We keep hearing the same thing from small fibre contractors. Their crews carry a trace tester in a case, plus a red-light pen, a power meter, a network cable tester and a torch. I want one handheld OTDR that does all of that and lives in our belt pouch, which takes 200 x 95 x 42 mm. Keep it under 400 g, give it at least ten hours on a charge, and make the screen 3 inches or more across the diagonal. It will work in dusty cabinets from -5 to +45 °C, and somebody will drop it a metre onto concrete.

It tests single-mode lines at 1310 and 1550 nm through a standard SC plug (IEC 61754-4). The red light and the meter must take any plug with a 2.5 mm ferrule, and the meter has to read cable-TV amplifiers up to +23 dBm. It also needs an RJ45 socket (IEC 60603-7), a micro-USB B socket that accepts leads with grips up to 10.6 x 8.5 mm, and a slot for a microSD card. Dirt on the test port ruins traces, so the user must be able to get at the fibre end inside it and wipe it, without tools. All the sockets need protecting in the pouch, and whatever protects them has to stay attached to the tester.

Plan on 20,000 a year at a middle price: it should feel solid, but it isn't a laboratory instrument. We're a small test-instrument maker. We can splice and glue fibre, but we have no bench for aligning lasers. Keep the mould tools to plain slides too, with no unscrewing or collapsing cores.

---

## What the pouch, the day and the drop ask

- **Energy:** the instrument draws 1.2 W, so ten hours need 12 Wh.
- **Drop:** I hold the mass to 350 g. From 1 m that is 0.35 x 9.81 x 1 = 3.4 J, mostly into a corner.
- **Meter:** +23 dBm is 200 mW, far too much for a bare photodiode.
- **Dirt:** the test port's ferrule must stand in the open once its adapter is off.

## Main choices

| Question | Taken | Set aside |
|---|---|---|
| Guarding the optical ports | One hinged cover over all three | Tethered caps: three to pull and refit, and the ports stay open to knocks from front and back |
| Cell | Flat lithium pouch, 3.7 V x 4 Ah = 14.8 Wh, 67 g | Four AA cells: 4 x 1.2 V x 2.5 Ah = 12 Wh, no margin, and about 120 g |
| Spare fibre | Bend-insensitive G.657.A2 on a drum of 15 mm radius | Ordinary fibre at 30 mm radius: a 60 mm drum does not fit beside the RJ45 jack, which leaves 56 mm of the board's width |
| Shock protection | Rubber moulded onto the shells | A slip-on boot: it can shift, which makes it a poor latch, brake and stop for the cover |

## Thirty-seven millimetres, layer by layer

From the back: wall 2.5, tape 0.5, cell 8, free space 13, board 1.6, foam 3.6, display 2.6, gasket 0.7, wall 2.5. That makes 35 mm, and the rubber stands 1 mm proud on each face.

The jack is 13.3 mm tall and would hit the cell, so the cell ends 1.3 mm below it. The spool rises 9.9 mm from the board and passes under the cell's upper end with 3.1 mm to spare.

Face down, the tester rests on its rubber. The glass lies 1.2 mm below that level and the keys 0.3 mm below.

## A test port that comes apart by hand

The brass port body holds a glued ferrule whose end stands 1.5 mm above the body. A zinc adapter sits on top, and an M16 x 0.75 ring draws it down. About five turns free the ring. The adapter then lifts off with its latches and split sleeve, and the ferrule can be wiped.

The red light's plug meets a fibre stub in a second split sleeve. The meter's plug stops at least 0.5 mm in front of the photodiode's window, which attenuates the light: 200 mW x 6.5 mA/W = 1.3 mA.

The three ports need unbroken holes and nuts, and a seam through the top wall would cut the middle hole in half. They go on a separate deck, trapped in a groove of both shells.

## Cover, keys and side openings

The cover turns 125 degrees on two 2 mm pins. Two nubs reach 0.8 mm into the rubber collar to keep it shut. Rubber pads, squeezed 0.4 mm under its knuckles, hold it where it is left. The cover weighs about 8 g with its centre some 19 mm from the hinge, so the pads need only 0.08 N x 19 / 2.2 = 0.7 N of friction; their grip after long squeezing is to be tested.

Thirteen keys share one silicone mat, which leaves no gaps for dust. Each travels 1 mm.

RJ45, USB and card openings sit behind two rubber side flaps. Each flap has a 1.2 mm deep plug rib, squeezed 0.15 mm a side, and a barbed tail trapped in the seam.

## Pieces, materials and processes

At 20,000 a year, moulds pay for the housing, the rubber and the small plastic parts. The precise round parts are turned.

| Piece | Material | Process and what it asks |
|---|---|---|
| Shells | PC-ABS, tough in the cold | Injection moulding; draft, cored bosses, 1.3 mm ribs; one slide forms the USB hole and card slot |
| Bumpers | TPE, 65 Shore A | Moulded over the shells in a 1.2 mm recess; channels in the rim link the areas |
| Deck, cover | PC-ABS | Injection moulding; plain slides form the hinge holes |
| Spool | PC-ABS | Injection moulding; staggered ears, so it needs no slide |
| Side flaps | TPE | Moulding; split slides form the barb |
| Keymat | Silicone | Compression moulding over carbon pills |
| Port body, barrels, ring | Brass, nickel-plated | Turning; thread reliefs and stepped bores |
| SC adapter | Zinc, nickel-plated | Die casting, for its rectangular mouth; draft |
| Latch insert | Acetal | Injection moulding, end heat-staked over the sleeve |
| Shield can | Steel, tinned | Stamping; corner reliefs |
| Tapes, gasket, cushions | Foam | Die cutting |
| Main board | FR-4, four layers | Etching, placing, reflow |

## Bought parts

We cannot align lasers, so the optical block comes complete with both lasers, splitter, receiver diode and pigtail. The red laser comes with its fibre stub already aligned. We also buy the display, lens, cell, sockets, ferrule, sleeves, photodiode, torch LED, pins and nuts. The cell includes a thermistor, because charging it below freezing would harm it. One 2.2 x 8 screw serves all twelve places.

## Order of assembly

1. Mould the rubber onto the shells. Tape in the lens, then lay in gasket, display, foam and keymat.
2. Solder the board's parts and screw on the spool. Feed the display's tail through the board's slot, fix the board with four screws and plug the tail in.
3. Build the deck with ports, adapter, ring and cover, then slide it into its groove.
4. Connect the wires, splice and coil the fibre, and glue the splice into the spool.
5. Lay in the flaps' tails. Tape the cell into the rear shell, plug it in, calibrate, and close with six screws.

## Check against the brief

The model that follows still lacks the changes named below for micro-USB, cover and buzzer, and I can't release it without them.

| Target | Verdict |
|---|---|
| Pouch 200 x 95 x 42 mm | Met: about 173 x 83 x 37 mm, over the flaps' nibs |
| Under 400 g | Budget of 350 g at most; to be weighed |
| Ten hours | Met on paper at room temperature: 14.8 / 1.2 = 12.3 h; to be tested in the cold |
| Screen of 3 inches | Met: 3.5 inches |
| -5 to +45 °C | To be tested |
| 1 m drop | To be tested, first on the top, where the cover is about level with the rubber |
| 1310 and 1550 nm | Met by the optical block; trace quality to be tested |
| SC, 2.5 mm ferrules, RJ45, microSD | Met: SC mouth 9 x 7.4 mm, meter bore 2.52 mm, RJ45 mouth 11.9 mm for an 11.7 mm plug, card slot 11.6 mm for an 11 mm card |
| Network cable test | Not shown: the RJ45 socket is there; the test circuit and any far-end unit have to be worked out |
| Micro-USB grip of 10.6 x 8.5 mm | Missed at the limit: a full-size grip has no clearance at the recess's lower edge and 0.05 mm at its front edge; smaller grips fit. The recess must grow at both edges, and the flaps' plug ribs with it; how far has to be worked out, because it narrows the ledge under the flap. The socket itself isn't in the model yet |
| +23 dBm | Met by the photodiode, rated to +26 dBm; accuracy to be tested |
| Wiping the fibre end without tools | Open: ring and adapter are loose meanwhile, and finger room round the ring is tight, 4.7 mm to each barrel's nozzle. If a trial shows that fingers can't turn it, the ring must reach above the barrels |
| Sockets protected, guards attached | Attached: met, by hinge pins and barbed tails. Knocks: to be shown in the drop test. The cover does not seal, so fine dust can get in; it needs a soft lip round its edge |
| Torch | Works only with the cover open, since it sits on the deck |
| Plain mould tools | Met: no thread is moulded, and plain slides form the side holes |
| Middle price | Not costed |

The buzzer's three slots in the back are always open to dust, so they must get a membrane behind them. One trade-off remains: a new cell means taking out six screws, so that is a workshop job.

design.py (build123d, millimetres) builds the pieces and their assembly, and ends with product, the parts list, where each made piece names the folder of its shop programs. Its other words: bodies: what moves as one, the first standing still; joins: how the copies of a body hold; joints: a tree, each at 0 in the pose drawn; after: joints that move first; holds_by: the pair that keeps a setting, or hand, or load; flexible: thin and springy; stops: copies that meet at the end of a range; cables: drawn only; order: each copy with the way it comes from, and how far; show: about six seconds of the product at work; stands: false if it is held, hung or bolted down; comes_out: pulls right out; in_place: wound, tied or threaded where it sits; limbs: a latch, tab or flap that bends as part of its piece; yearly: how many are made in a year; spec: the ratings, loads, sizes and flows of such a product. Part 1 of 2:

FILE: design.py
"""Handheld mini OTDR. Housing pieces share one frame: X across, Y up from the feet, Z outward from the seam."""
from functools import cache
from math import atan, degrees, radians, tan

from build123d import *


# Housing. An outline is rows of (x, height, corner radius); symmetric ones give their right half.
HALF, WALL, DRAFT = 17.5, 2.5, 0.6
FLOOR = HALF - WALL
KNEE, SIDE_DRAFT, BEVEL, KNEE_R, EDGE_R = 10, 2, 24, 10, 4
SIDE = [(35.7, 20.5, 14), (35.7, 38, 60), (38.6, 54, 60), (40.5, 99, 400), (37.9, 172.2, 14.5)]
HEEL, FOOT = (27.8, 2, 7), (28.3, 1, 7)  # bottom corner of the shell and of the bumper
RECESS, PROUD, GRIP_PROUD, PAD_R = 1.2, 1, 0.2, 0.7  # the rubber is TPE of 65 Shore A
COLLAR = [(21.3, 149.2, 2), (26.5, 153.4, 2), (33.5, 150.7, 2), (34, 138.4, 1.1), (35.9, 138.4, 1.2), (44, 150.5, 1), (44, 178, 1)]
COLLAR_LAP = (137, 143.5)  # here the collar's tips lie on the shell without a recess
CORNER = [(17.3, -3, 1), (43, -3, 1), (43, 24.5, 1), (28.2, 21.6, 3), (27.2, 11.5, 8), (17.3, 9.2, 4)]
GRIP = [(35.8, 59.5, 6), (43, 51.5, 1), (43, 138.5, 1), (36.3, 132.7, 6), (37.3, 99, 500)]
CHANNELS, CHANNEL_D = [(18, 63), (129, 147)], 1.5  # rubber ties in the rim between corners, grips and collar
BAY_X, BAY_Y, BAY_ANGLE, LINING = 22.4, 154, 15, 1.5
RIB, PLAY = 1.3, 0.15
DISH, DISH_D = [(25.3, 12.6, 4), (26.8, 40, 60), (29.2, 53.9, 2.5)], 0.6
LABEL, LABEL_D = [(12.5, 3, 0.5), (10.3, 9.6, 1)], 0.5
LENS, LENS_T, LENS_Y, LENS_R, LENS_SEAT, TAPE_T = (61.5, 91), 0.7, 100.9, 3, 16.1, 0.5
WINDOW, WINDOW_Y = (50, 75.5), 98.7
LCD, LCD_T, LCD_Y, LCD_FACE, GASKET_T = (56.4, 85), 2.6, 97.7, 14.3, 1
CUSHION, CUSHIONS = (50, 10, 5), (68, 124)
CELL, CELL_Y, CELL_TAPE = (50, 80, 8), 54.8, (40, 60)  # the cell ends below the jack

# Screws and bosses
SCREW_D, SCREW_L, PILOT, CLEAR, BOSS_D, WELL_D, SPIGOT = 2.2, 8, 1.8, 2.4, 5, 4.7, 1
CASE_SCREWS = [(s * x, y) for x, y in ((13, 10), (30, 145)) for s in (1, -1)]
MAT_SCREWS = [(s * 20.5, 30.3) for s in (1, -1)]
SIDE_SCREWS = [(s * 32, 128) for s in (1, -1)]
MID_SCREWS, MID_FLOOR = [(s * 32, 80) for s in (1, -1)], 1.5  # through rear shell and board; their pillars carry the rear wall beside the cell
TABS = [(s * 37, y, 6, 1.7) for y in (70, 124) for s in (1, -1)] + [(0, 4.5, 1.7, 6)]

# Keys
PAD_Y, OK_D, ARROW_R, ARROW_GAP, KEY_R, KEY_TOP, KEY_PLAY = 31, 9.2, (6.4, 12.6), 2.2, 1.1, 18.2, 0.2
SOFT_KEY, SOFT_PITCH, SOFT_Y = [(0, -2.9, 20), (5.25, -2.3, 1.3), (5.25, 2.3, 1.3), (0, 2.9, 20), (-5.25, 2.3, 1.3), (-5.25, -2.3, 1.3)], 13.6, 49.8
CORNER_KEYS = [[(16.4, 35, 1.2), (23.5, 35, 1.3), (20.8, 43.1, 1.3), (12, 43.1, 1.2), (15, 39.2, 8)],
               [(10.4, 17.5, 1.2), (20.2, 17.5, 1.3), (23.3, 25.5, 1.3), (15.8, 25.5, 1.2), (14, 21.4, 8)]]
MAT, MAT_T, MAT_SQUEEZE = [(23, 14.3, 4), (26.3, 24, 10), (26.3, 39, 10), (28.8, 55, 2)], 1.2, 0.2
WEB_OUT, WEB_IN, WEB_H, PILL_D, PILL_T, STROKE = 0.8, 0.52, 4, 3, 0.5, 1  # about 2 N a key in 40 Shore A
ARROWS = {"up": (0, 1), "down": (0, -1), "left": (-1, 0), "right": (1, 0)}
PILLS = {**{f"F{k + 1}": ((k - 1.5) * SOFT_PITCH, SOFT_Y) for k in range(4)}, "OK": (0, PAD_Y),
         **{name: (a * sum(ARROW_R) / 2, PAD_Y + b * sum(ARROW_R) / 2) for name, (a, b) in ARROWS.items()},
         **{name: (s * x, y) for names, x, y in ((("zoom", "run"), 18.4, 39.2), (("power", "back"), 17.7, 21.4)) for name, s in zip(names, (-1, 1))}}

# Side flaps
FLAP, FLAP_Y, FLAP_X, FLAP_R = (21, 31), 105.5, 39.1, 3
CROWN, NIB = (1.3, 1.6, 0.9), (7, 2.2, 2.2)  # thickness at foot, middle and head; width, length and height
PORT, PORT_Y, PLUG_H, PLUG_SQUEEZE = (19, 23.5), 103.75, 1.2, 0.15
PORT_WALL, JACK_HOLE = (36.7, 37.8), (15.9, 7.05)  # inner and outer face; width and half height
USB_HOLE, CARD_HOLE, CARD_FUNNEL = (7.6, 2.6), (11.6, 1.6), (12.2, 3)  # for a micro-USB B plug of 6.85 x 1.8 and a microSD card of 11 x 1
TAIL_Y, TAIL_D, TAIL_L, BARB_D, BARB_L, FLAP_ROOT, FLAP_OPEN = 118.2, 2.4, 1.8, 3.8, 2.5, 116.3, 150

# Cover and deck, with heights from the deck's face
DECK_Y, DECK_T, GROOVE = 151, 2.5, 1.5
COVER_TOP, COVER_CREASE, COVER_FRONT, COVER_T, COVER_GAP = 21, 16.9, 17.2, 2, 0.2
THUMB_PADS, THUMB_H = [(6.5, 16.1, 5.1, 12.9), (4.3, 11.9, 3, 8.8), (2.1, 7.8, 0.4, 4.7)], 0.7  # half width and height at top and bottom
HINGE_Y, HINGE_Z, KNUCKLE_R, LUG_X, LUG_W, ARM_W, PIN_D, PIN_L, OPEN = 16, 5.5, 2.2, 5.5, 4, 5.6, 2, 14, 125
ARM_X = LUG_X + LUG_W + COVER_GAP
LUGS = [x for start in (LUG_X, ARM_X + ARM_W + COVER_GAP) for x in (start, -start - LUG_W)]  # one on each side of each arm
COVER_RIBS, SKIRT_X = [(-9, -16), (0, -16), (9, -16), (0, 16)], 23.5
UPSTAND_Y, UPSTAND_H, BRAKE_SQUEEZE = 13.3, 7.4, 0.4
NUB_Y, NUB_Z, NUB_R, NUB_OUT = 16, 7, 0.85, 1.2  # a nub reaches 0.8 into the collar
BARRELS, TORCH, KEY_Y, KEY_D = [(-15.5, -4), (15.5, -4)], (-15.5, 6), 5.5, 2.5

# Optical ports
PITCH, RELIEF, STUD_D, STUD_L, STUD_NECK, STUD_FLAT, NUT_AF, NUT_T = 0.75, 1.2, 8, 6, 6.8, 3.5, 10, 2
EARTH_D, EARTH_T, EARTH_TAG, EARTH_TURN = 11.5, 0.5, (3, 9), 45
PORT_D, PORT_H, PORT_NECK, PORT_FLANGE, FLANGE_T = 16, 6, 14.8, 18, 1
FERRULE_D, FERRULE_BORE, FERRULE_L, OPTICAL_Z, HUB_D, BOOT_END = 2.5, 2.52, 10.5, 7.5, 4, -9  # 2.5 ferrule of IEC 61754
SLEEVE_D, SLEEVE_L, SLEEVE_BORE, SLEEVE_PLAY, SLEEVE_LIP = 3.2, 11.4, 3.3, 0.2, 0.6
SC_MOUTH, SC_KEY, SC_DEPTH, SC_LATCH, SC_JAWS, SC_HOLDER = (9, 7.4), 2.1, 11, 7, 5.2, 4.7  # SC adapter of IEC 61754-4
LATCH_W, LATCH_HEAD, LATCH_ROOMS = 3.4, 5.2, [(10.8, 4), (10, 5.7)]  # arms and heads can spread to 7.4 between the hooks
ADAPTER_D, ADAPTER_FLATS, ADAPTER_FLANGE, ADAPTER_T, INSERT = 13.5, 10, 15, 1.5, (11.4, 6.4, 1)
RING_D, RING_LIP, RING_Z = 18, 13.6, (2.2, 8.5)
BARREL = [(10, 1.2), (6.5, 3.5), (SC_HOLDER, 10)]  # diameter and top of flange, step and nozzle
CAN_D, CAN_L, CAN_FLANGE, CAN_BORE, LEAD_D, LEAD_PITCH, CAN_LEADS = 4.7, 4, 5.4, 4.75, 0.45, 2, 5
BARREL_STOP, APERTURE, CAN_Z = 2, 1.5, -2.5  # the meter's window lies 0.5 behind the fibre's end
STUB_Z, LASER_BODY, LASER_LEADS = 3.5, (6.5, 5.5), 2.5  # the locator's plug meets the laser's fibre stub in a split sleeve
LASER_SLEEVE = STUB_Z - SLEEVE_L / 2
METER_BORES = [(CAN_FLANGE + 0.1, CAN_Z), (CAN_BORE, CAN_Z + CAN_L + 0.1), (APERTURE, BARREL_STOP), (FERRULE_BORE, BARREL[2][1])]  # diameter and top
LASER_BORES = [(CAN_BORE, LASER_SLEEVE - SLEEVE_PLAY), (SLEEVE_BORE, LASER_SLEEVE + SLEEVE_L + SLEEVE_PLAY), (FERRULE_D + 0.1, BARREL[2][1])]

# Board, seen from the rear
BOARD = [(27, 14.5, 3), (32.2, 26, 5), (32.2, 42, 5), (35, 56, 5), (36.35, 88, 5), (36.35, 118, 5), (35.6, 136.5, 2)]
BOARD_T, BOARD_FACE, BOARD_HOLE = 1.6, 8.1, 2.4
BOARD_BACK = BOARD_FACE - BOARD_T
JACK, JACK_X, JACK_PEG, JACK_PIN = (15.3, 17.7, 13.3), -37.5, 3.2, 0.76
JACK_PEGS = [(s * 5.715, 7.62) for s in (1, -1)]
JACK_PINS = [((k - 3.5) * 1.27, 13.97 + k % 2 * 2.54) for k in range(8)]
CARD_SOCKET, CARD_AT, CARD_SLOT, CARD_ASIDE = (16, 13.9, 1.7), (27.7, 109.7), (13.3, 11.2, 0.9), -0.4
CARD_Z, USB_AT, USB_Z, USB_EDGE, USB_NOTCH = 0.95, (33.1, 97.3), 1.3, 2.75, 9
FLEX_X, FLEX_Y, FLEX_W, FLEX_T, FLEX_SLOT, SOCKET, SOCKET_Y = 24, 58, 6.5, 0.3, (10, 2.5), (11.5, 4.5, 2), 51.5
FLEX_LOOP, FLEX_R = (41, 5), 2  # the tail passes over its socket and turns back: 30 of it are free to plug in
BLOCK, BLOCK_Y, BLOCK_REACH, PIGTAIL = (8, 14, 7), 44, 7, 14
BLOCK_CANS = {"1310": (BLOCK[0] / 2, -2, 0, 3), "APD": (-BLOCK[0] / 2, 2, 180, 2), "1550": (0, -BLOCK[1] / 2, 270, 3)}  # place, angle and leads
SHIELD, SHIELD_H, SHIELD_T, SHIELD_AT, SHIELD_NOTCH, SHIELD_VENT = 18, 3.5, 0.3, (-22.5, 45), 5, 2
SPOOL_AT, SPOOL_R, SPOOL_RUN, SPOOL_Z, SPOOL_H, SPOOL_LEGS = (8, 101), 15, 30, 4.5, 5.4, (12, -6)  # G.657.A2 fibre may bend to R7.5
SPOOL_SCREWS = [(SPOOL_AT[0], SPOOL_AT[1] + y) for y in SPOOL_LEGS]
EAR, FIBRE_D, SPLICE_D, SPLICE_L, SPLICE_X = (3, 7), 0.9, 2.4, 25, 19.25
SPLICE_Z = SPOOL_Z + RIB + SPLICE_D / 2 + 0.05
BUZZER, GRILLE = (0, 130), (1.2, 6, 2.6)  # slot width, length and pitch
CELL_PLUG, EARTH_PADS = (-15.5, 86.5), [(20.5, 133.5), (-20.5, 133.5)]
WIRE_PADS = {"Red laser": (15.5, 133.5, 3), "Torch LED": (24.5, 133.5, 2), "Photodiode": (-15.5, 133.5, 2)}  # place and leads

FRONT = Plane.XZ.location
REAR = Rot(0, 0, 180) * FRONT
ON_BOARD = REAR * Pos(0, 0, -BOARD_BACK)
DECK = Pos(0, 0, DECK_Y)
JACK_PLACE = Pos(JACK_X, PORT_Y) * Rot(0, 0, -90)
LOW = (Align.CENTER, Align.CENTER, Align.MIN)


def both(rows):
    return rows + [(-x, y, r) for x, y, r in reversed(rows)]


def outline(rows, grow=0):
    with BuildSketch() as sketch:
        with BuildLine():
            FilletPolyline([row[:2] for row in rows], radius=[row[2] for row in rows], close=True)
        make_face()
        if grow:
            offset(amount=grow)
    return sketch.sketch


def bay_x(height):
    return BAY_X + (height - BAY_Y) * tan(radians(BAY_ANGLE))


def notch(bottom, grow=0):
    return outline(both([(bay_x(bottom), bottom, 2), (bay_x(180), 180, 1)]), grow)


def turned(points):
    """A solid of revolution about Z, from (diameter, z)."""
    with BuildPart() as part:
        with BuildSketch(Plane.XZ):
            Polygon([(d / 2, z) for d, z in points], align=None)
        revolve()
    return part.part


def post(d, tip, root):
    """A drafted boss or core pin along Z, d across at its tip."""
    return turned([(0, tip), (d, tip), (d + 2 * abs(root - tip) * tan(radians(DRAFT)), root), (0, root)])


def ribs(sketch, tip):
    """Drafted ribs that stand on a shell's floor and end in its wall."""
    with BuildPart() as part:
        with BuildSketch(Plane.XY.offset(FLOOR + 0.2)):
            add(sketch)
        extrude(amount=tip - FLOOR - 0.2, taper=DRAFT)
        add(body(0.3 - WALL), mode=Mode.INTERSECT)
    return part.part


def bars(rows):
    with BuildSketch() as sketch:
        for x, y, w, h in rows:
            with Locations((x, y)):
                Rectangle(w, h)
    return sketch.sketch


@cache
def body(grow=0, heel=HEEL):
    """Half of the housing's form, grown or shrunk all round."""
    with BuildPart() as part:
        extrude(outline(both([heel] + SIDE), grow), KNEE, taper=SIDE_DRAFT)
        extrude(part.faces().sort_by(Axis.Z)[-1], HALF + grow - KNEE, taper=BEVEL)
        fillet(part.edges().filter_by_position(Axis.Z, KNEE - 0.1, KNEE + 0.1), KNEE_R + grow)
        fillet(part.edges().group_by(Axis.Z)[-1], EDGE_R + grow)
    return part.part


@cache
def zones(grips):
    """Where the rubber lies: the side grips, or the collar and the corners."""
    with BuildPart() as part:
        for rows in [GRIP] if grips else [CORNER, both(COLLAR)]:
            extrude(Pos(0, 0, 20) * outline(rows), -21, taper=DRAFT)
        mirror(part.solids().filter_by(lambda s: s.center().X > 1), Plane.YZ)
    return part.part


@cache
def bay(grow=0):
    with BuildPart() as part:
        extrude(Pos(0, 0, -1) * notch(BAY_Y, grow), 21, taper=-DRAFT)
    return part.part


@cache
def channels():
    with BuildPart() as part:
        extrude(bars([(0, (a + b) / 2, 90, b - a) for a, b in CHANNELS]), CHANNEL_D)
        add(body(-RECESS), mode=Mode.INTERSECT)
    return part.part


def side_prism(size, y, r, start, end):
    """A rounded rectangle on both sides of the housing, between two distances from the middle."""
    with BuildPart() as part:
        with BuildSketch(Plane.ZY.offset(-start)):
            with Locations((0, y)):
                RectangleRounded(*size, r)
        extrude(amount=start - end)
        mirror(about=Plane.YZ)
    return part.part


def band(width, low, high, draft):
    with BuildPart() as part:
        extrude(bars([(0, (low + high) / 2, width, high - low)]), 20, taper=draft)
    return part.part


def flap_pocket(end, draft=1):
    return side_prism([s + 2 * PLAY for s in FLAP], FLAP_Y, FLAP_R, 30, 50) & band(2 * end, 80, 130, draft)


def port_recess():
    """The hollow between a flap and the port wall."""
    return side_prism(PORT, PORT_Y, 1, 30, 60) - band(2 * PORT_WALL[1], 80, 130, -DRAFT)


def jack_hole(side):
    with BuildPart() as part:
        extrude(bars([(side * PORT_WALL[1], PORT_Y, 3, JACK_HOLE[0])]), JACK_HOLE[1], taper=DRAFT)
    return part.part


def socket_holes():
    """The USB hole and the card's slot, with a funnel that takes a fingernail."""
    inner, outer = PORT_WALL
    card = (BOARD_BACK - CARD_Z, CARD_AT[1] + CARD_ASIDE)
    with BuildPart() as part:
        with BuildSketch(Plane.ZY.offset(inner - 0.3)):
            with Locations((BOARD_BACK - USB_Z, USB_AT[1])):
                RectangleRounded(*USB_HOLE, 0.6, rotation=90)
            with Locations(card):
                RectangleRounded(*CARD_HOLE, 0.2, rotation=90)
        extrude(amount=2)
        for x, size in ((inner + 0.5, CARD_HOLE), (outer + 0.15, CARD_FUNNEL)):
            with BuildSketch(Plane.ZY.offset(x)):
                with Locations(card):
                    RectangleRounded(*size, 0.2, rotation=90)
        loft()
    return part.part


@cache
def bare_shell():
    """What the two shells have in common."""
    with BuildPart() as shell:
        add(body())
        add(zones(False) - band(90, *COLLAR_LAP, DRAFT) + zones(True) - body(-RECESS) - flap_pocket(FLAP_X), mode=Mode.SUBTRACT)
        add([channels(), bay(LINING), body(-WALL)], mode=Mode.SUBTRACT)
        add(ribs(bars([(s * (PORT_WALL[0] + 1.85), PORT_Y - 0.7, 4, PORT[1] + 3.1) for s in (1, -1)]), 0))  # port walls
        add(port_recess(), mode=Mode.SUBTRACT)
        with Locations((0, TAIL_Y)):
            Cylinder(TAIL_D / 2 - PLUG_SQUEEZE, 90, rotation=(0, 90, 0), mode=Mode.SUBTRACT)
        with BuildSketch(mode=Mode.PRIVATE) as groove:  # holds the deck
            add(notch(DECK_Y, DECK_T + 0.1 + RIB))
            add(notch(DECK_Y, DECK_T + 0.1), mode=Mode.SUBTRACT)
            split(bisect_by=Plane.XZ.offset(-BAY_Y - 3))
            add(bars([(0, DECK_Y + 0.05 + RIB / 2, 40, RIB)]))
        add(ribs(groove.sketch, FLOOR - GROOVE))
    return shell.part


@cache
def keys():
    with BuildSketch() as sketch:
        with Locations((0, PAD_Y)):
            Circle(ARROW_R[1])
            Circle(ARROW_R[0], mode=Mode.SUBTRACT)
            for angle in (45, -45):
                Rectangle(30, ARROW_GAP, rotation=angle, mode=Mode.SUBTRACT)
        fillet(sketch.vertices().filter_by(lambda v: abs(v.Y - PAD_Y) > 1), KEY_R)
        with Locations((0, PAD_Y)):
            Circle(OK_D / 2)
        for rows in CORNER_KEYS:
            add([outline(rows), outline([(-x, y, r) for x, y, r in reversed(rows)])])
        with Locations((0, SOFT_Y)), GridLocations(SOFT_PITCH, 0, 4, 1):
            add(outline(SOFT_KEY))
    return sketch.sketch


def key_faces(grow, z):
    return [Pos(0, 0, z) * Face(key.outer_wire().offset_2d(grow)) for key in keys().faces()]


def make_front_shell():
    with BuildPart() as shell:
        add(bare_shell())
        add([jack_hole(1), socket_holes()], mode=Mode.SUBTRACT)
        add(ribs(outline(both(MAT)) - outline(both(MAT), -RIB), BOARD_FACE + MAT_T - MAT_SQUEEZE))
        reach = [size / 2 + 0.2 + RIB / 2 for size in LCD]
        add(ribs(bars([(0, LCD_Y + reach[1], 30, RIB)] + [(s * reach[0], LCD_Y + v, RIB, 12) for s in (1, -1) for v in (-30, 18)]), LCD_FACE - LCD_T))
        add(ribs(bars([(x * 1.1, y, 6, RIB) for x, y in SIDE_SCREWS + MID_SCREWS]), BOARD_FACE + 0.5))
        for places, tip in ((MAT_SCREWS + SIDE_SCREWS + MID_SCREWS, BOARD_FACE), (CASE_SCREWS, BOARD_FACE - SPIGOT)):
            with Locations(places):
                add(post(BOSS_D, tip, FLOOR + 0.2))
                add(post(PILOT - 0.1, tip + SCREW_L - 1, tip), mode=Mode.SUBTRACT)
        with BuildSketch(Plane.XY.offset(LENS_SEAT)):
            with Locations((0, LENS_Y)):
                RectangleRounded(LENS[0] + 0.5, LENS[1] + 0.5, LENS_R + 0.25)
        extrude(amount=2, mode=Mode.SUBTRACT)
        with BuildSketch(Plane.XY.offset(LENS_SEAT)):
            with Locations((0, WINDOW_Y)):
                RectangleRounded(*WINDOW, 1)
        extrude(amount=-2, mode=Mode.SUBTRACT)
        loft([Pos(0, 0, HALF + 0.1) * outline(both(DISH)), Pos(0, 0, HALF - DISH_D) * outline(both(DISH), -2 * DISH_D)], mode=Mode.SUBTRACT)
        extrude(Pos(0, 0, HALF - LABEL_D) * outline(both(LABEL)), 1, mode=Mode.SUBTRACT)
        extrude(key_faces(KEY_PLAY, FLOOR - 0.1), 3, dir=(0, 0, 1), mode=Mode.SUBTRACT)
    return shell.part


WELLS = [(*p, SPIGOT - BOARD_BACK) for p in CASE_SCREWS] + [(*p, MID_FLOOR - BOARD_BACK) for p in MID_SCREWS]  # where the screws seat in the rear shell


def make_rear_shell():
    with BuildPart() as shell:
        add(bare_shell())
        add(jack_hole(-1), mode=Mode.SUBTRACT)
        reach = [size / 2 + 0.6 + RIB / 2 for size in CELL]
        add(ribs(bars([bar for s in (1, -1) for bar in ((s * reach[0], CELL_Y, RIB, 40), (0, CELL_Y + s * reach[1], 14, RIB))]), FLOOR - 6))
        add(ribs(bars(TABS + [(x * 1.15, y, 4, RIB) for x, y in MID_SCREWS]), 0))
        extrude(bars([(x, y, w - 0.4, h - 0.4) for x, y, w, h in TABS]) & outline(both([HEEL] + SIDE), -WALL - PLAY), -2)  # locate the front shell
        for places, tip in ((CASE_SCREWS, -BOARD_FACE), (MID_SCREWS, -BOARD_BACK)):
            with Locations(places):
                add(post(WELL_D + 2 * RIB, tip, FLOOR + 0.2))
                Cylinder(CLEAR / 2, 2 * HALF, mode=Mode.SUBTRACT)
        with Locations(CASE_SCREWS):
            add(post(BOSS_D + 0.2, SPIGOT - BOARD_FACE, -BOARD_FACE), mode=Mode.SUBTRACT)
        add([Pos(x, y) * post(WELL_D, seat, HALF + 1) for x, y, seat in WELLS], mode=Mode.SUBTRACT)
        with BuildSketch(Plane.XY.offset(FLOOR - 0.1)):  # sound slots over the buzzer
            with Locations(BUZZER), GridLocations(GRILLE[2], 0, 3, 1):
                SlotOverall(GRILLE[1], GRILLE[0], rotation=90)
        extrude(amount=WALL + 1, mode=Mode.SUBTRACT)
    return shell.part


@cache
def pads():
    """Collar and corners as they stand proud of the shell, with rounded borders."""
    skin = body(PROUD, FOOT)
    with BuildPart() as part:
        add(skin & zones(False))
        add(bay(), mode=Mode.SUBTRACT)
        on = lambda edge, shape: min(shell.distance_to(edge @ 0.5) for shell in shape.shells()) < 0.001
        fillet([e for e in part.edges() if e.center().Z > 0.01 and on(e, skin) and (on(e, zones(False)) or on(e, bay()))], PAD_R)
    return part.part


NUB_X = bay_x(DECK_Y + NUB_Z) - COVER_GAP + NUB_OUT - NUB_R  # centre of a nub's round end


@cache
def bare_bumper():
    with BuildPart() as bumper:
        add([pads() - (body() & band(90, *COLLAR_LAP, DRAFT)), body(GRIP_PROUD) & zones(True)])
        add(body(-RECESS) - bay(LINING), mode=Mode.SUBTRACT)
        add(channels())
        add([body(-WALL), flap_pocket(45)], mode=Mode.SUBTRACT)
    return bumper.part

def make_rear_bumper():
    top = DECK_Y + HINGE_Z - KNUCKLE_R + BRAKE_SQUEEZE
    with BuildPart() as bumper:
        add(bare_bumper())
        for s in (1, -1):  # brake pads under the cover's knuckles keep it where it is put
            with BuildSketch(Plane.YZ.offset(s * (ARM_X + ARM_W / 2))):
                Polygon((BAY_Y - 0.5, FLOOR + 0.05), (top, HINGE_Y - 0.6), (top, HINGE_Y + 0.8), (BAY_Y - 0.5, HALF), align=None)
            extrude(amount=ARM_W / 2 - 0.3, both=True)
    return bumper.part


def make_front_bumper():
    with BuildPart() as bumper:
        add(bare_bumper())
        with Locations([(s * NUB_X, DECK_Y + NUB_Z, NUB_Y) for s in (1, -1)]):
            Sphere(NUB_R - 0.1, rotation=(0, 90, 0), mode=Mode.SUBTRACT)  # dimples that hold the cover shut
    return bumper.part


def make_keymat():
    top, lean = MAT_T + WEB_H, degrees(atan(WEB_OUT / WEB_H))
    with BuildPart() as mat:
        extrude(outline(both(MAT)), MAT_T)
        with Locations(MAT_SCREWS):
            Hole(BOSS_D / 2 - MAT_SQUEEZE)  # stretched over the bosses
        for face in key_faces(WEB_OUT, MAT_T):
            extrude(face, WEB_H, taper=lean)
        extrude(mat.faces().group_by(Axis.Z)[-1], KEY_TOP - BOARD_FACE - top)
        fillet(mat.edges().group_by(Axis.Z)[-1], 0.6)
        with BuildPart(mode=Mode.SUBTRACT) as hollow:  # under the webs
            extrude(key_faces(WEB_OUT - WEB_IN, 0), MAT_T)
            for face in hollow.faces().group_by(Axis.Z)[-1]:
                extrude(face, WEB_H, taper=lean)
            extrude(bars([(0, y, 40, 1) for _, y in (PILLS["F1"], PILLS["run"], PILLS["back"])] + [(0, PAD_Y, 20, 1), (0, 35, 1, 29)]), 0.3)  # air grooves
        with Locations([(x, y, STROKE + PILL_T) for x, y in PILLS.values()]):
            Cylinder(PILL_D / 2, top, align=LOW)
    return mat.part


def make_flap():
    w, h = FLAP
    with BuildPart() as flap:
        with BuildSketch(Plane.YZ):
            with BuildLine():
                Polyline((-h / 2, CROWN[0]), (-h / 2, 0), (h / 2, 0), (h / 2, CROWN[2]))
                ThreePointArc((-h / 2, CROWN[0]), (0, CROWN[1]), (h / 2, CROWN[2]))
            make_face()
        extrude(amount=w / 2, both=True)
        with BuildSketch():
            RectangleRounded(w, h, FLAP_R)
        extrude(amount=2, mode=Mode.INTERSECT)
        with BuildSketch(Plane.XZ):  # the long edges follow the housing's bevel
            Trapezoid(w + 4, 3, BEVEL, align=(Align.CENTER, Align.MIN))
        extrude(amount=h, both=True, mode=Mode.INTERSECT)
        with Locations((0, 0.6 + NIB[1] / 2 - h / 2)):
            Box(*NIB, align=LOW)
        fillet(flap.edges().group_by(Axis.Z)[-1].sort_by(Axis.Y)[-1], 0.6)
        with BuildSketch():
            with Locations((0, PORT_Y - FLAP_Y)):
                RectangleRounded(*[s + 2 * PLUG_SQUEEZE for s in PORT], 1.1)
                RectangleRounded(*[s - 2 for s in PORT], 0.5, mode=Mode.SUBTRACT)
                Rectangle(1, PORT[1] - 1)  # this rib passes the hand's grip to the port wall
        extrude(amount=-PLUG_H)
        with Locations((0, TAIL_Y - FLAP_Y)):
            add(turned([(0, 0), (TAIL_D, 0), (TAIL_D, -TAIL_L), (BARB_D, -TAIL_L), (TAIL_D - 0.6, -TAIL_L - BARB_L), (0, -TAIL_L - BARB_L)]))
    return flap.part


def tray(grow):
    with BuildPart() as part:
        extrude(Pos(0, 0, -DECK_Y) * FRONT * notch(DECK_Y, grow), 30, both=True)
    return part.part


def make_deck():
    room = body(-WALL - PLAY)
    with BuildPart() as deck:
        add(tray(DECK_T) & Pos(0, 0, -DECK_Y) * (FRONT * room + REAR * room))
        extrude(Pos(0, 0, -DECK_T) * bars([(0, 0, 70, 2 * (FLOOR - PLAY))]), 25, taper=DRAFT, mode=Mode.INTERSECT)
        with BuildPart(mode=Mode.SUBTRACT):
            add(tray(0))
            with BuildSketch(Plane.YZ):  # dust wall behind the ports
                Polygon((UPSTAND_Y - 1.6, 0), (UPSTAND_Y, 0), (UPSTAND_Y - 0.1, UPSTAND_H), (UPSTAND_Y - 1.5, UPSTAND_H), align=None)
            extrude(amount=30, both=True, mode=Mode.SUBTRACT)
        for start in LUGS:
            with BuildPart():  # hinge lug
                with BuildSketch(Plane.YZ.offset(start)):
                    Polygon((UPSTAND_Y - 3.5, 0), (UPSTAND_Y, 0), (UPSTAND_Y + 0.1, 1.9), (HINGE_Y, HINGE_Z - KNUCKLE_R + 0.1), (HINGE_Y, HINGE_Z + KNUCKLE_R), (UPSTAND_Y - 1.7, HINGE_Z + KNUCKLE_R), align=None)
                    with Locations((HINGE_Y, HINGE_Z)):
                        Circle(KNUCKLE_R)
                        Circle(PIN_D / 2, mode=Mode.SUBTRACT)
                extrude(amount=LUG_W)
                extrude(bars([(start + LUG_W / 2, HINGE_Y, LUG_W, 20)]), 10, taper=DRAFT, mode=Mode.INTERSECT)
            with Locations((start, UPSTAND_Y, -DECK_T)):
                Box(LUG_W, 3, DECK_T, align=Align.MIN, mode=Mode.SUBTRACT)
        Hole(STUD_D / 2 + 0.1)
        with BuildSketch():  # the flat keeps a barrel from turning
            with Locations(BARRELS):
                Circle(STUD_D / 2 + 0.1)
            with Locations([(x + STUD_FLAT + 0.05, y) for x, y in BARRELS]):
                Rectangle(1, STUD_D, align=(Align.MIN, Align.CENTER), mode=Mode.SUBTRACT)
        extrude(amount=-DECK_T, mode=Mode.SUBTRACT)
        with Locations(TORCH):
            Hole(1.55)
        with GridLocations(0, 2 * KEY_Y, 1, 2):  # keep the port from turning with its ring
            Cylinder(KEY_D / 2, 1.5, align=LOW)
    return deck.part


COVER_SEAT = BAY_Y - DECK_Y - (FLOOR + 1) * tan(radians(DRAFT))
COVER_HEM = HINGE_Z + KNUCKLE_R + 0.4  # lower edge of the cover's rear wall


def cover_section(inset):
    """The cover seen from its side, full or as the room inside it."""
    front, crease, top = COVER_FRONT - inset, COVER_CREASE - 0.45 * inset, COVER_TOP - inset
    return Plane.YZ * outline(both([(front + 0.1, -5, 0.5), (front - 0.4, crease, 0.5), (front - 5 + 0.5 * inset, top, 6 - inset)]))


def cover_outline():
    """The cover seen from the front."""
    with BuildPart() as part:
        extrude(FRONT * outline(both([(bay_x(DECK_Y + z) - COVER_GAP, z, 2) for z in (COVER_SEAT, 30)])), 30, both=True)
    return part.part


def make_cover():
    with BuildPart() as cover:
        extrude(cover_section(0), 30, both=True)
        with BuildPart(mode=Mode.SUBTRACT):
            extrude(cover_section(COVER_T), 30, both=True)
            for x, y in COVER_RIBS:
                loft([Pos(x, y, COVER_HEM + 1) * bars([(0, 0, RIB - 0.3, 4)]), Pos(x, y, COVER_TOP) * bars([(0, 0, RIB, 11)])], ruled=True, mode=Mode.SUBTRACT)
            extrude(Pos(0, 0, COVER_TOP) * bars([(s * SKIRT_X, 0, RIB, 40) for s in (1, -1)]), -5, taper=1, mode=Mode.SUBTRACT)
        add(cover_outline(), mode=Mode.INTERSECT)
        with BuildSketch(Plane.XZ):  # the rear wall clears the lugs and the shoulders
            Polygon((-30, 0), (30, 0), (30, COVER_HEM + 5), (BAY_X - 1, COVER_HEM + 2), (BAY_X - 1, COVER_HEM), (1 - BAY_X, COVER_HEM), (1 - BAY_X, COVER_HEM + 2), (-30, COVER_HEM + 5), align=None)
        extrude(amount=-30, mode=Mode.SUBTRACT)
        for start in (ARM_X, -ARM_X - ARM_W):
            with BuildSketch(Plane.YZ.offset(start)):
                Polygon((HINGE_Y - KNUCKLE_R, HINGE_Z), (HINGE_Y + 1.3, HINGE_Z), (HINGE_Y + 1.1, COVER_HEM), (HINGE_Y, COVER_CREASE - 1), (HINGE_Y - KNUCKLE_R - 0.3, COVER_CREASE + 1), align=None)
                with Locations((HINGE_Y, HINGE_Z)):
                    Circle(KNUCKLE_R)
                    Circle(PIN_D / 2 + 0.1, mode=Mode.SUBTRACT)
            extrude(amount=ARM_W)
        with BuildSketch(Plane.XZ.offset(COVER_FRONT - 1)):
            for a, top, b, bottom in THUMB_PADS:
                add(outline(both([(b, bottom, 0.4), (a, top, 0.4)])))
        extrude(amount=0.7 + THUMB_H)
        chamfer(cover.edges().group_by(Axis.Y)[0], 0.3)
        with Locations([Location((s * NUB_X, -NUB_Y, NUB_Z), (0, -s * 90, 0)) for s in (1, -1)]):
            Sphere(NUB_R, arc_size2=0, align=(Align.CENTER, Align.CENTER, Align.MAX))
            Cylinder(NUB_R, 1, align=LOW)
    return cover.part


FERRULE_SEAT, SLEEVE_SEAT = OPTICAL_Z - FERRULE_L, OPTICAL_Z - SLEEVE_L / 2
HOLDER_BORE, HOLDER_SEAT = SC_HOLDER + 0.1, SLEEVE_SEAT - 1
STUD = [(STUD_D - 1, -STUD_L), (STUD_D, 0.5 - STUD_L), (STUD_D, -RELIEF), (STUD_NECK, -RELIEF), (STUD_NECK, 0)]


def make_port_body():
    with BuildPart() as port:
        add(turned(STUD + [(PORT_FLANGE, 0), (PORT_FLANGE, FLANGE_T), (PORT_NECK, FLANGE_T), (PORT_NECK, FLANGE_T + RELIEF), (PORT_D, FLANGE_T + RELIEF),
                           (PORT_D, PORT_H - 0.5), (PORT_D - 1, PORT_H), (0, PORT_H), (0, -STUD_L)]))
        with Locations((0, 0, PORT_H)):
            CounterBoreHole(FERRULE_BORE / 2, HOLDER_BORE / 2, PORT_H - HOLDER_SEAT)
        with Locations((0, 0, -STUD_L)):
            Cylinder(HUB_D / 2 + 0.1, STUD_L + FERRULE_SEAT, align=LOW, mode=Mode.SUBTRACT)
        with GridLocations(0, 2 * KEY_Y, 1, 2):
            Hole(KEY_D / 2 + 0.1)
    return port.part


def make_barrel(bores):
    (flange, a), (step, b), (nozzle, top) = BARREL
    with BuildPart() as barrel:
        add(turned(STUD + [(flange, 0), (flange, a - 0.3), (flange - 0.6, a), (step, a), (step, b - 0.3), (step - 0.6, b), (nozzle, b), (nozzle, top - 0.2), (nozzle - 0.4, top), (0, top), (0, -STUD_L)]))
        for (_, low), (d, high) in zip([(0, -STUD_L)] + bores, bores):
            with Locations((0, 0, low)):
                Cylinder(d / 2, high - low, align=LOW, mode=Mode.SUBTRACT)
        with Locations((0, 0, top)):
            CounterSinkHole(APERTURE / 2, 1.5, 1, counter_sink_angle=90)
        with Locations((STUD_FLAT, 0, -STUD_L)):
            Box(1, STUD_D, STUD_L - RELIEF / 2, align=(Align.MIN, Align.CENTER, Align.MIN), mode=Mode.SUBTRACT)
    return barrel.part


def make_ring():
    (low, top), lip = RING_Z, PORT_H + ADAPTER_T
    return turned([(PORT_D, low), (RING_D - 0.6, low), (RING_D, low + 0.3), (RING_D, top - 0.3), (RING_D - 0.6, top), (RING_LIP, top), (RING_LIP, lip),
                   (PORT_D + 0.2, lip), (PORT_D + 0.2, lip - RELIEF), (PORT_D, lip - RELIEF)])


def make_adapter():
    height = OPTICAL_Z + SC_DEPTH - PORT_H
    with BuildPart() as adapter:
        with BuildSketch():
            Circle(ADAPTER_D / 2)
            Rectangle(ADAPTER_D, ADAPTER_FLATS, mode=Mode.INTERSECT)
        extrude(amount=height, taper=0.8)
        Cylinder(ADAPTER_FLANGE / 2, ADAPTER_T, align=LOW)
        with BuildSketch():
            for size in [SC_MOUTH] + LATCH_ROOMS:
                RectangleRounded(*size, 0.4)
        extrude(amount=height, taper=-0.5, mode=Mode.SUBTRACT)
        with BuildSketch(Plane.XZ):
            Polygon((-SC_KEY / 2, 4.5), (SC_KEY / 2, 4.5), (SC_KEY / 2 + 0.1, height), (-SC_KEY / 2 - 0.1, height), align=None)
        extrude(amount=ADAPTER_D, mode=Mode.SUBTRACT)
        Box(INSERT[0] + 0.2, INSERT[1] + 0.2, INSERT[2] + 0.05, align=LOW, mode=Mode.SUBTRACT)
        with Locations((0, KEY_Y, -1.5)):
            Cylinder(KEY_D / 2, 1.5, align=LOW)
    return adapter.part


def make_latch_insert(staked=True):
    catch, jaw = OPTICAL_Z + SC_LATCH - PORT_H, SC_JAWS / 2
    low, top = SLEEVE_SEAT - SLEEVE_PLAY - PORT_H, SLEEVE_SEAT + SLEEVE_L + SLEEVE_PLAY - PORT_H
    with BuildPart() as insert:
        with BuildSketch(Plane.XZ):
            Polygon((jaw + 0.75, 0), (jaw + 1.75, 0), (jaw + 1.75, catch), (jaw + 1.5, catch + 2), (jaw + 1, catch + 2), (jaw + 0.75, catch), align=None)
            mirror(about=Plane.YZ)
        extrude(amount=LATCH_W / 2, both=True)
        with BuildSketch(Plane.XZ):  # square hooks, which the plug's grip lifts by their overhanging ends
            Polygon((jaw, catch), (jaw + 1, catch), (jaw + 1, catch + 2), (jaw, catch + 0.5), align=None)
            mirror(about=Plane.YZ)
        extrude(amount=LATCH_HEAD / 2, both=True)
        Box(*INSERT, align=LOW)
        with GridLocations(INSERT[0] - 0.9, INSERT[1] - 0.4, 2, 2):  # crush ribs keep it in the adapter
            Cylinder(0.4, INSERT[2], align=LOW)
        end = low - SLEEVE_LIP - (0 if staked else 0.2)
        with Locations((0, 0, end)):  # the holder centres the adapter in the port; its end is heat-staked over the sleeve
            Cylinder(SC_HOLDER / 2, top + 0.8 - end, align=LOW)
        start = low if staked else end
        with Locations((0, 0, start)):
            Cylinder(SLEEVE_BORE / 2, top - start, align=LOW, mode=Mode.SUBTRACT)
        Hole(FERRULE_D / 2 + 0.1)
    return insert.part


def ears(angles):
    """Places on the rim of both of the spool's round ends."""
    return [Rot(0, 0, end) * Pos(0, SPOOL_RUN / 2) * Rot(0, 0, a) * Pos(SPOOL_R + EAR[0] / 2 - 0.5, 0) for end in (0, 180) for a in angles]


UPPER_EARS, LOWER_EARS = ears((30, 150)), ears((90,)) + [Pos(0.5 - SPOOL_R - EAR[0] / 2, 0)]


def make_spool():
    with BuildPart() as spool:
        for r, taper, mode in ((SPOOL_R + 0.06, DRAFT, Mode.ADD), (SPOOL_R - RIB - 0.06, -DRAFT, Mode.SUBTRACT)):
            with BuildSketch(Plane.XY.offset(SPOOL_Z)):
                SlotCenterToCenter(SPOOL_RUN, 2 * r, rotation=90)
            extrude(amount=SPOOL_H, taper=taper, mode=mode)
        with Locations([(0, y, SPOOL_Z) for y in SPOOL_LEGS]):
            Box(2 * SPOOL_R - 1.5, BOSS_D + 1, RIB, align=LOW)
        for z, places in ((SPOOL_Z, LOWER_EARS), (SPOOL_Z + SPOOL_H - RIB, UPPER_EARS)):
            with Locations((0, 0, z)), Locations(places):
                Box(EAR[0] + 1, EAR[1], RIB, align=LOW)
        with Locations((SPOOL_R - 1, 0, SPOOL_Z)):  # a shelf with a straight groove for the splice
            Box(SPLICE_X - SPOOL_R + 4, SPLICE_L + 2, RIB, align=(Align.MIN, Align.CENTER, Align.MIN))
        with BuildSketch(Plane.XZ):
            with Locations((SPLICE_X, SPLICE_Z)):
                Trapezoid(SPLICE_D + 2.3, SPLICE_D + 0.2, 88)
            with Locations((SPLICE_X, SPLICE_Z + 1)):
                SlotCenterToCenter(2, SPLICE_D + 0.1, rotation=90, mode=Mode.SUBTRACT)
        extrude(amount=SPLICE_L / 2, both=True)
        with Locations([(0, y) for y in SPOOL_LEGS]):
            add([post(BOSS_D - 0.4, tip, SPOOL_Z + RIB / 2) for tip in (0, SCREW_L - 1)])
            add([post(PILOT - 0.1, SPOOL_Z, root) for root in (0, SCREW_L - 1)], mode=Mode.SUBTRACT)
    return spool.part


def make_shield():
    flat = SHIELD - 4 * SHIELD_T
    with BuildPart() as shield:
        with BuildSketch(Plane.XZ, mode=Mode.PRIVATE) as section:
            RectangleRounded(SHIELD, 2 * SHIELD_H, 2 * SHIELD_T)
            RectangleRounded(SHIELD - 2 * SHIELD_T, 2 * (SHIELD_H - SHIELD_T), SHIELD_T, mode=Mode.SUBTRACT)
            split(bisect_by=Plane.XZ, keep=Keep.BOTTOM)
        for angle in (0, 90):
            extrude(Rot(0, 0, angle) * section.sketch, flat / 2 - 0.6, both=True)
        with Locations([(s * (flat / 2 + 1), 0) for s in (1, -1)]):
            Box(2, SHIELD_NOTCH, 10, mode=Mode.SUBTRACT)
        Hole(SHIELD_VENT / 2)
    return shield.part


def board_outline():
    with BuildSketch() as sketch:
        add(outline(both(BOARD)))
        with Locations((USB_AT[0] + USB_EDGE, USB_AT[1])):  # room for the USB socket's flared lips
            RectangleRounded(3, USB_NOTCH, 0.5, align=(Align.MIN, Align.CENTER), mode=Mode.SUBTRACT)
    return sketch.sketch


def make_board():
    with BuildPart() as board:
        with BuildSketch():
            add(board_outline())
            with Locations(MAT_SCREWS + SIDE_SCREWS + MID_SCREWS + SPOOL_SCREWS):
                Circle(BOARD_HOLE / 2, mode=Mode.SUBTRACT)
            with Locations((FLEX_X, FLEX_Y)):
                SlotOverall(*FLEX_SLOT, mode=Mode.SUBTRACT)
            for places, d in ((JACK_PEGS, JACK_PEG), (JACK_PINS, JACK_PIN)):
                with Locations(JACK_PLACE), Locations(places):
                    Circle(d / 2, mode=Mode.SUBTRACT)
        extrude(amount=BOARD_T)
    return board.part


def plate(size, thickness, radius, window_y=None):
    with BuildPart() as part:
        with BuildSketch():
            RectangleRounded(*size, radius)
            if window_y is not None:
                with Locations((0, window_y)):
                    RectangleRounded(*WINDOW, 1, mode=Mode.SUBTRACT)
        extrude(amount=thickness)
    return part.part


def make_lens_tape():
    return plate(LENS, TAPE_T, LENS_R, WINDOW_Y - LENS_Y)


def make_gasket():
    return plate(LCD, GASKET_T, 1, WINDOW_Y - LCD_Y)


def make_cushion():
    return plate(CUSHION[:2], CUSHION[2], 1)


def make_cell_tape():
    return plate(CELL_TAPE, TAPE_T, 2)


# Bought parts

def make_lens():
    return plate(LENS, LENS_T, LENS_R)


def make_display():
    return plate(LCD, LCD_T, 0.5)


def make_cell():
    with BuildPart() as cell:
        Box(*CELL, align=LOW)
        fillet(cell.edges().filter_by(Axis.Y), 1.8)
    return cell.part


def make_pill():
    return turned([(0, 0), (PILL_D, 0), (PILL_D, PILL_T), (0, PILL_T)])


def make_screw():
    with BuildPart() as screw:
        add(turned([(0, -SCREW_L), (0.4, -SCREW_L), (SCREW_D, 1.76 - SCREW_L), (SCREW_D, 0), (4.2, 0), (4.2, 1.06), (2.8, 1.83), (0, 1.83)]))
        with Locations((0, 0, 0.85)):
            for angle in (0, 90):
                Box(2, 0.5, 1, rotation=(0, 0, angle), align=LOW, mode=Mode.SUBTRACT)
    return screw.part


def make_pin():
    with BuildPart() as pin:
        add(turned([(0, 0), (PIN_D - 0.4, 0), (PIN_D, 0.3), (PIN_D, PIN_L - 0.3), (PIN_D - 0.4, PIN_L), (0, PIN_L)]))
        with Locations((0, 0, PIN_L - LUG_W + 0.3)), PolarLocations(PIN_D / 2, 12):  # the knurl bites into the outer lug
            Box(0.2, 0.15, LUG_W - 0.7, align=LOW)
    return pin.part


def make_nut():
    with BuildPart() as nut:
        with BuildSketch():
            RegularPolygon(NUT_AF / 2, 6, major_radius=False)
            Circle(STUD_D / 2, mode=Mode.SUBTRACT)
        extrude(amount=NUT_T)
    return nut.part


def make_ferrule():
    return turned([(0, OPTICAL_Z), (FERRULE_D - 0.6, OPTICAL_Z), (FERRULE_D, OPTICAL_Z - 0.5), (FERRULE_D, FERRULE_SEAT), (HUB_D, FERRULE_SEAT), (HUB_D, -STUD_L), (2.4, -STUD_L), (1.6, BOOT_END), (0, BOOT_END)])


def make_sleeve():
    with BuildPart() as sleeve:
        with BuildSketch():
            Circle(SLEEVE_D / 2)
            Circle(FERRULE_D / 2, mode=Mode.SUBTRACT)
            Rectangle(0.4, SLEEVE_D, align=(Align.CENTER, Align.MIN), mode=Mode.SUBTRACT)
        extrude(amount=SLEEVE_L)
    return sleeve.part

def make_can():
    with BuildPart() as can:
        add(turned([(0, -1), (CAN_FLANGE, -1), (CAN_FLANGE, 0), (CAN_D, 0), (CAN_D, CAN_L), (0, CAN_L)]))
        with Locations((0, 0, -CAN_LEADS)), GridLocations(LEAD_PITCH, 0, 2, 1):
            Cylinder(LEAD_D / 2, CAN_LEADS, align=LOW)
    return can.part


def make_laser():
    """Laser, lens and fibre stub, aligned under power and welded by their maker."""
    (d, length), face = LASER_BODY, LASER_SLEEVE - SLEEVE_PLAY
    with BuildPart() as laser:
        add(turned([(0, STUB_Z), (FERRULE_D - 0.6, STUB_Z), (FERRULE_D, STUB_Z - 0.5), (FERRULE_D, face - 0.05), (CAN_D, face - 0.05), (CAN_D, -STUD_L),
                    (d, -STUD_L), (d, -STUD_L - length), (0, -STUD_L - length)]))
        with Locations((0, 0, -STUD_L - length - LASER_LEADS)), GridLocations(LEAD_PITCH, 0, 3, 1):
            Cylinder(LEAD_D / 2, LASER_LEADS, align=LOW)
    return laser.part


def make_earth_lug():
    with BuildPart() as lug:
        with BuildSketch():
            Circle(EARTH_D / 2)
            Rectangle(*EARTH_TAG, align=(Align.CENTER, Align.MIN))
            Circle(STUD_D / 2 + 0.1, mode=Mode.SUBTRACT)
        extrude(amount=EARTH_T)
    return lug.part


def make_splice():
    return turned([(0, -SPLICE_L / 2), (SPLICE_D, -SPLICE_L / 2), (SPLICE_D, SPLICE_L / 2), (0, SPLICE_L / 2)])


def make_led():
    with BuildPart() as led:
        add(turned([(0, 0), (3.8, 0), (3.8, 1), (3, 1), (3, 3.66), (0, 3.66)]))
        with Locations((0, 0, 3.66)):
            Sphere(1.5)
        with Locations((0, 0, -4)), GridLocations(2.5, 0, 2, 1):
            Box(0.5, 0.5, 4, align=LOW)
    return led.part


def make_optical_block():
    axis = BLOCK[2] / 2
    with BuildPart() as block:
        Box(*BLOCK, align=LOW)
        with Locations(Location((0, BLOCK[1] / 2, axis), (-90, 0, 0))):
            add(turned([(0, 0), (5, 0), (5, 6), (3, 7), (1.6, PIGTAIL), (0, PIGTAIL)]))
        for x, y, angle, leads in BLOCK_CANS.values():
            with Locations(Pos(x, y) * Rot(0, 0, angle)):
                with Locations((2.25, 0, axis)):
                    Cylinder(2.8, 4.5, rotation=(0, 90, 0))
                with GridLocations(0, LEAD_PITCH, 1, leads):  # leads, bent down to their pads
                    with Locations((BLOCK_REACH / 2, 0, axis)):
                        Box(BLOCK_REACH, LEAD_D, LEAD_D)
                    with Locations((BLOCK_REACH, 0)):
                        Box(LEAD_D, LEAD_D, axis + LEAD_D / 2, align=LOW)
    return block.part


def make_jack():
    """RJ45 jack of IEC 60603-7; the plug enters along +Y."""
    mouth, floor = (Align.CENTER, Align.MIN, Align.MIN), 1.8
    with BuildPart() as jack:
        Box(*JACK, align=mouth)
        with Locations((0, 0, floor)):
            Box(11.9, 9, 6.8, align=mouth, mode=Mode.SUBTRACT)
            Box(6.3, 11.2, 8.4, align=mouth, mode=Mode.SUBTRACT)
            Box(4.06, 2.4, 10.5, align=mouth, mode=Mode.SUBTRACT)
        with Locations((0, 2.4, floor)):
            Box(6.3, 8.8, 10.5, align=mouth, mode=Mode.SUBTRACT)
        for places, d in ((JACK_PEGS, JACK_PEG - 0.1), (JACK_PINS, LEAD_D)):
            with Locations([(x, y, -3) for x, y in places]):
                Cylinder(d / 2, 3, align=LOW)
    return jack.part


def make_card_socket():
    """Push-push socket for a microSD card of 15 x 11; the card enters from +X."""
    with BuildPart() as socket:
        Box(*CARD_SOCKET, align=LOW)
        with Locations((CARD_SOCKET[0] / 2, CARD_ASIDE, CARD_Z)):
            Box(*CARD_SLOT, align=(Align.MAX, Align.CENTER, Align.CENTER), mode=Mode.SUBTRACT)
    return socket.part


def make_flex_socket():
    with BuildPart() as socket:
        Box(*SOCKET, align=LOW)
        with Locations((0, -SOCKET[1] / 2, 0.7)):
            Box(FLEX_W, SOCKET[1], FLEX_T - 0.02, align=LOW, mode=Mode.SUBTRACT)
    return socket.part


def make_flex():
    (turn, high), low = FLEX_LOOP, 0.7 + FLEX_T / 2
    with BuildPart() as flex:
        with BuildSketch(Plane.YZ):
            with BuildLine():
                FilletPolyline((FLEX_Y, BOARD_BACK + LCD_T - LCD_FACE), (FLEX_Y, high), (turn, high), (turn, low), (SOCKET_Y, low), radius=FLEX_R)
            trace(line_width=FLEX_T)
        extrude(amount=FLEX_W / 2, both=True)
    return flex.part


EARTH_LUGS = [DECK * Pos(x, y, -DECK_T - EARTH_T) * Rot(0, 0, s * EARTH_TURN) for (x, y), s in zip(BARRELS, (1, -1))]

if __name__ == "__main__":
    flap, screw, nut, pin, pill, cushion = make_flap(), make_screw(), make_nut(), make_pin(), make_pill(), make_cushion()
    sleeve, lug = make_sleeve(), make_earth_lug()
    flip = Rot(180, 0, 0)
    assembly = Compound(children=[
        FRONT * make_front_shell(),  # Front shell-1
        FRONT * make_front_bumper(),  # Front bumper-1
        REAR * make_rear_shell(),  # Rear shell-1
        REAR * make_rear_bumper(),  # Rear bumper-1
        FRONT * Pos(0, LENS_Y, LENS_SEAT) * make_lens_tape(),  # Lens tape-1
        FRONT * Pos(0, LENS_Y, LENS_SEAT + TAPE_T) * make_lens(),  # Lens-1
        FRONT * Pos(0, LCD_Y, FLOOR - GASKET_T) * make_gasket(),  # Display gasket-1
        FRONT * Pos(0, LCD_Y, LCD_FACE - LCD_T) * make_display(),  # Display-1
        *[FRONT * Pos(0, y, BOARD_FACE) * cushion for y in CUSHIONS],  # Display cushion
        FRONT * Pos(0, 0, BOARD_FACE) * make_keymat(),  # Keymat-1
        *[FRONT * Pos(x, y, BOARD_FACE + STROKE) * pill for x, y in PILLS.values()],  # Carbon pill
        REAR * Pos(0, 0, -BOARD_FACE) * make_board(),  # Main board-1
        ON_BOARD * JACK_PLACE * make_jack(),  # RJ45 jack-1
        ON_BOARD * Pos(CARD_AT) * make_card_socket(),  # Card socket-1
        ON_BOARD * Pos(0, BLOCK_Y) * make_optical_block(),  # Optical block-1
        ON_BOARD * Pos(SHIELD_AT) * make_shield(),  # Shield can-1
        ON_BOARD * Pos(FLEX_X, SOCKET_Y) * make_flex_socket(),  # Flex socket-1
        ON_BOARD * Pos(FLEX_X, 0) * make_flex(),  # Display flex-1
        ON_BOARD * Pos(SPOOL_AT) * make_spool(),  # Fibre spool-1
        ON_BOARD * Pos(SPOOL_AT) * Pos(SPLICE_X, 0, SPLICE_Z) * Rot(90, 0, 0) * make_splice(),  # Splice sleeve-1
        *[REAR * Pos(x, y, -BOARD_FACE) * flip * screw for x, y in SPOOL_SCREWS],  # Screw
        *[ON_BOARD * Pos(p) * screw for p in MAT_SCREWS + SIDE_SCREWS],  # Screw
        *[REAR * Pos(p) * screw for p in WELLS],  # Screw
        REAR * Pos(0, CELL_Y, FLOOR - TAPE_T) * make_cell_tape(),  # Cell tape-1
        REAR * Pos(0, CELL_Y, FLOOR - TAPE_T - CELL[2]) * make_cell(),  # Cell-1
        *[Rot(0, 0, a) * FRONT * Pos(0, FLAP_Y, FLAP_X) * flap for a in (90, -90)],  # Side flap
        DECK * make_deck(),  # Port deck-1
        DECK * make_cover(),  # Cover-1
        *[DECK * Pos(s * LUG_X, HINGE_Y, HINGE_Z) * Rot(0, s * 90, 0) * pin for s in (1, -1)],  # Hinge pin
        DECK * make_port_body(),  # Port body-1
        DECK * make_ferrule(),  # Ferrule-1
        DECK * Pos(0, 0, SLEEVE_SEAT) * sleeve,  # Split sleeve-1
        DECK * Pos(0, 0, PORT_H) * make_latch_insert(),  # Latch insert-1
        DECK * Pos(0, 0, PORT_H) * make_adapter(),  # SC adapter-1
        DECK * make_ring(),  # Knurled ring-1
        DECK * Pos(BARRELS[0]) * make_barrel(LASER_BORES),  # Laser barrel-1
        DECK * Pos(BARRELS[1]) * make_barrel(METER_BORES),  # Port barrel-1
        *[place * lug for place in EARTH_LUGS],  # Earth lug
        DECK * Pos(0, 0, -DECK_T) * flip * nut,  # Panel nut-1
        *[DECK * Pos(x, y, -DECK_T - EARTH_T) * flip * nut for x, y in BARRELS],  # Panel nut
        DECK * Pos(*BARRELS[0], LASER_SLEEVE) * sleeve,  # Split sleeve-2
        DECK * Pos(BARRELS[0]) * make_laser(),  # Red laser-1
        DECK * Pos(*BARRELS[1], CAN_Z) * make_can(),
        DECK * Pos(*TORCH, -DECK_T - 1) * make_led(),  # Torch LED-1
    ])


def spot(place, *point):
    return [round(v, 2) for v in (place * Pos(*point)).position]


def copies(name, first, last):
    return [f"{name}-{k}" for k in range(first, last + 1)]


def made(name, material, finish, **more):
    return {name: {"folder": name.lower().replace(" ", "_"), "material": material, "finish": finish, **more}}


def thread(male, d, start, end):
    return {"male": male, "d": d, "pitch": PITCH, "from": [0, 0, start], "to": [0, 0, end]}


def wire(finish, d, *stations):
    return {"d": d, "finish": finish, "through": [["case", point, way] for point, way in stations]}


def half_turn(side, z, start=None, end=None):
    """The fibre round the spool's upper end (side 1) or lower end (-1), between two distances from its middle."""
    start, end, y = start or COIL_R, end or COIL_R, side * SPOOL_RUN / 2
    return [(spot(ON_BOARD * Pos(SPOOL_AT), *point), way) for point, way in (((-side * start, y, z), [0, 0, side]),
            ((side * (end - start) / 2, y + side * (start + end) / 2, z), [-side, 0, 0]), ((side * end, y, z), [0, 0, -side]))]


def key_limb(name):
    x, y = PILLS[name]
    box = keys().faces().sort_by_distance((x, y, 0))[0].bounding_box()
    return {"name": f"{name} key", "of": "Keymat-1", "box": [[box.min.X - 0.05, box.min.Y - 0.05, 0], [box.max.X + 0.05, box.max.Y + 0.05, KEY_TOP]],
            "at": spot(FRONT, x, y - STROKE / radians(PRESS), BOARD_FACE + MAT_T + WEB_H / 2), "axis": [-1, 0, 0], "range": [0, PRESS], "with": [f"Carbon pill-{list(PILLS).index(name) + 1}"]}


PRESS, RING_OFF = 1, round(360 * (PORT_H - RING_Z[0]) / PITCH)  # degrees
UP, DOWN, FORE, AFT = [0, 0, 1], [0, 0, -1], [0, -1, 0], [0, 1, 0]
TFT = "TFT display module 3.5 inch 320 x 480, SPI, LED backlight, 3.3 V 0.3 W, with 12 way flex cable 40 long"
GREY, BLUE = "#57545b plastic", "#6b7296 rubber"
STUD_THREAD = thread(True, STUD_D, -STUD_L, -RELIEF)
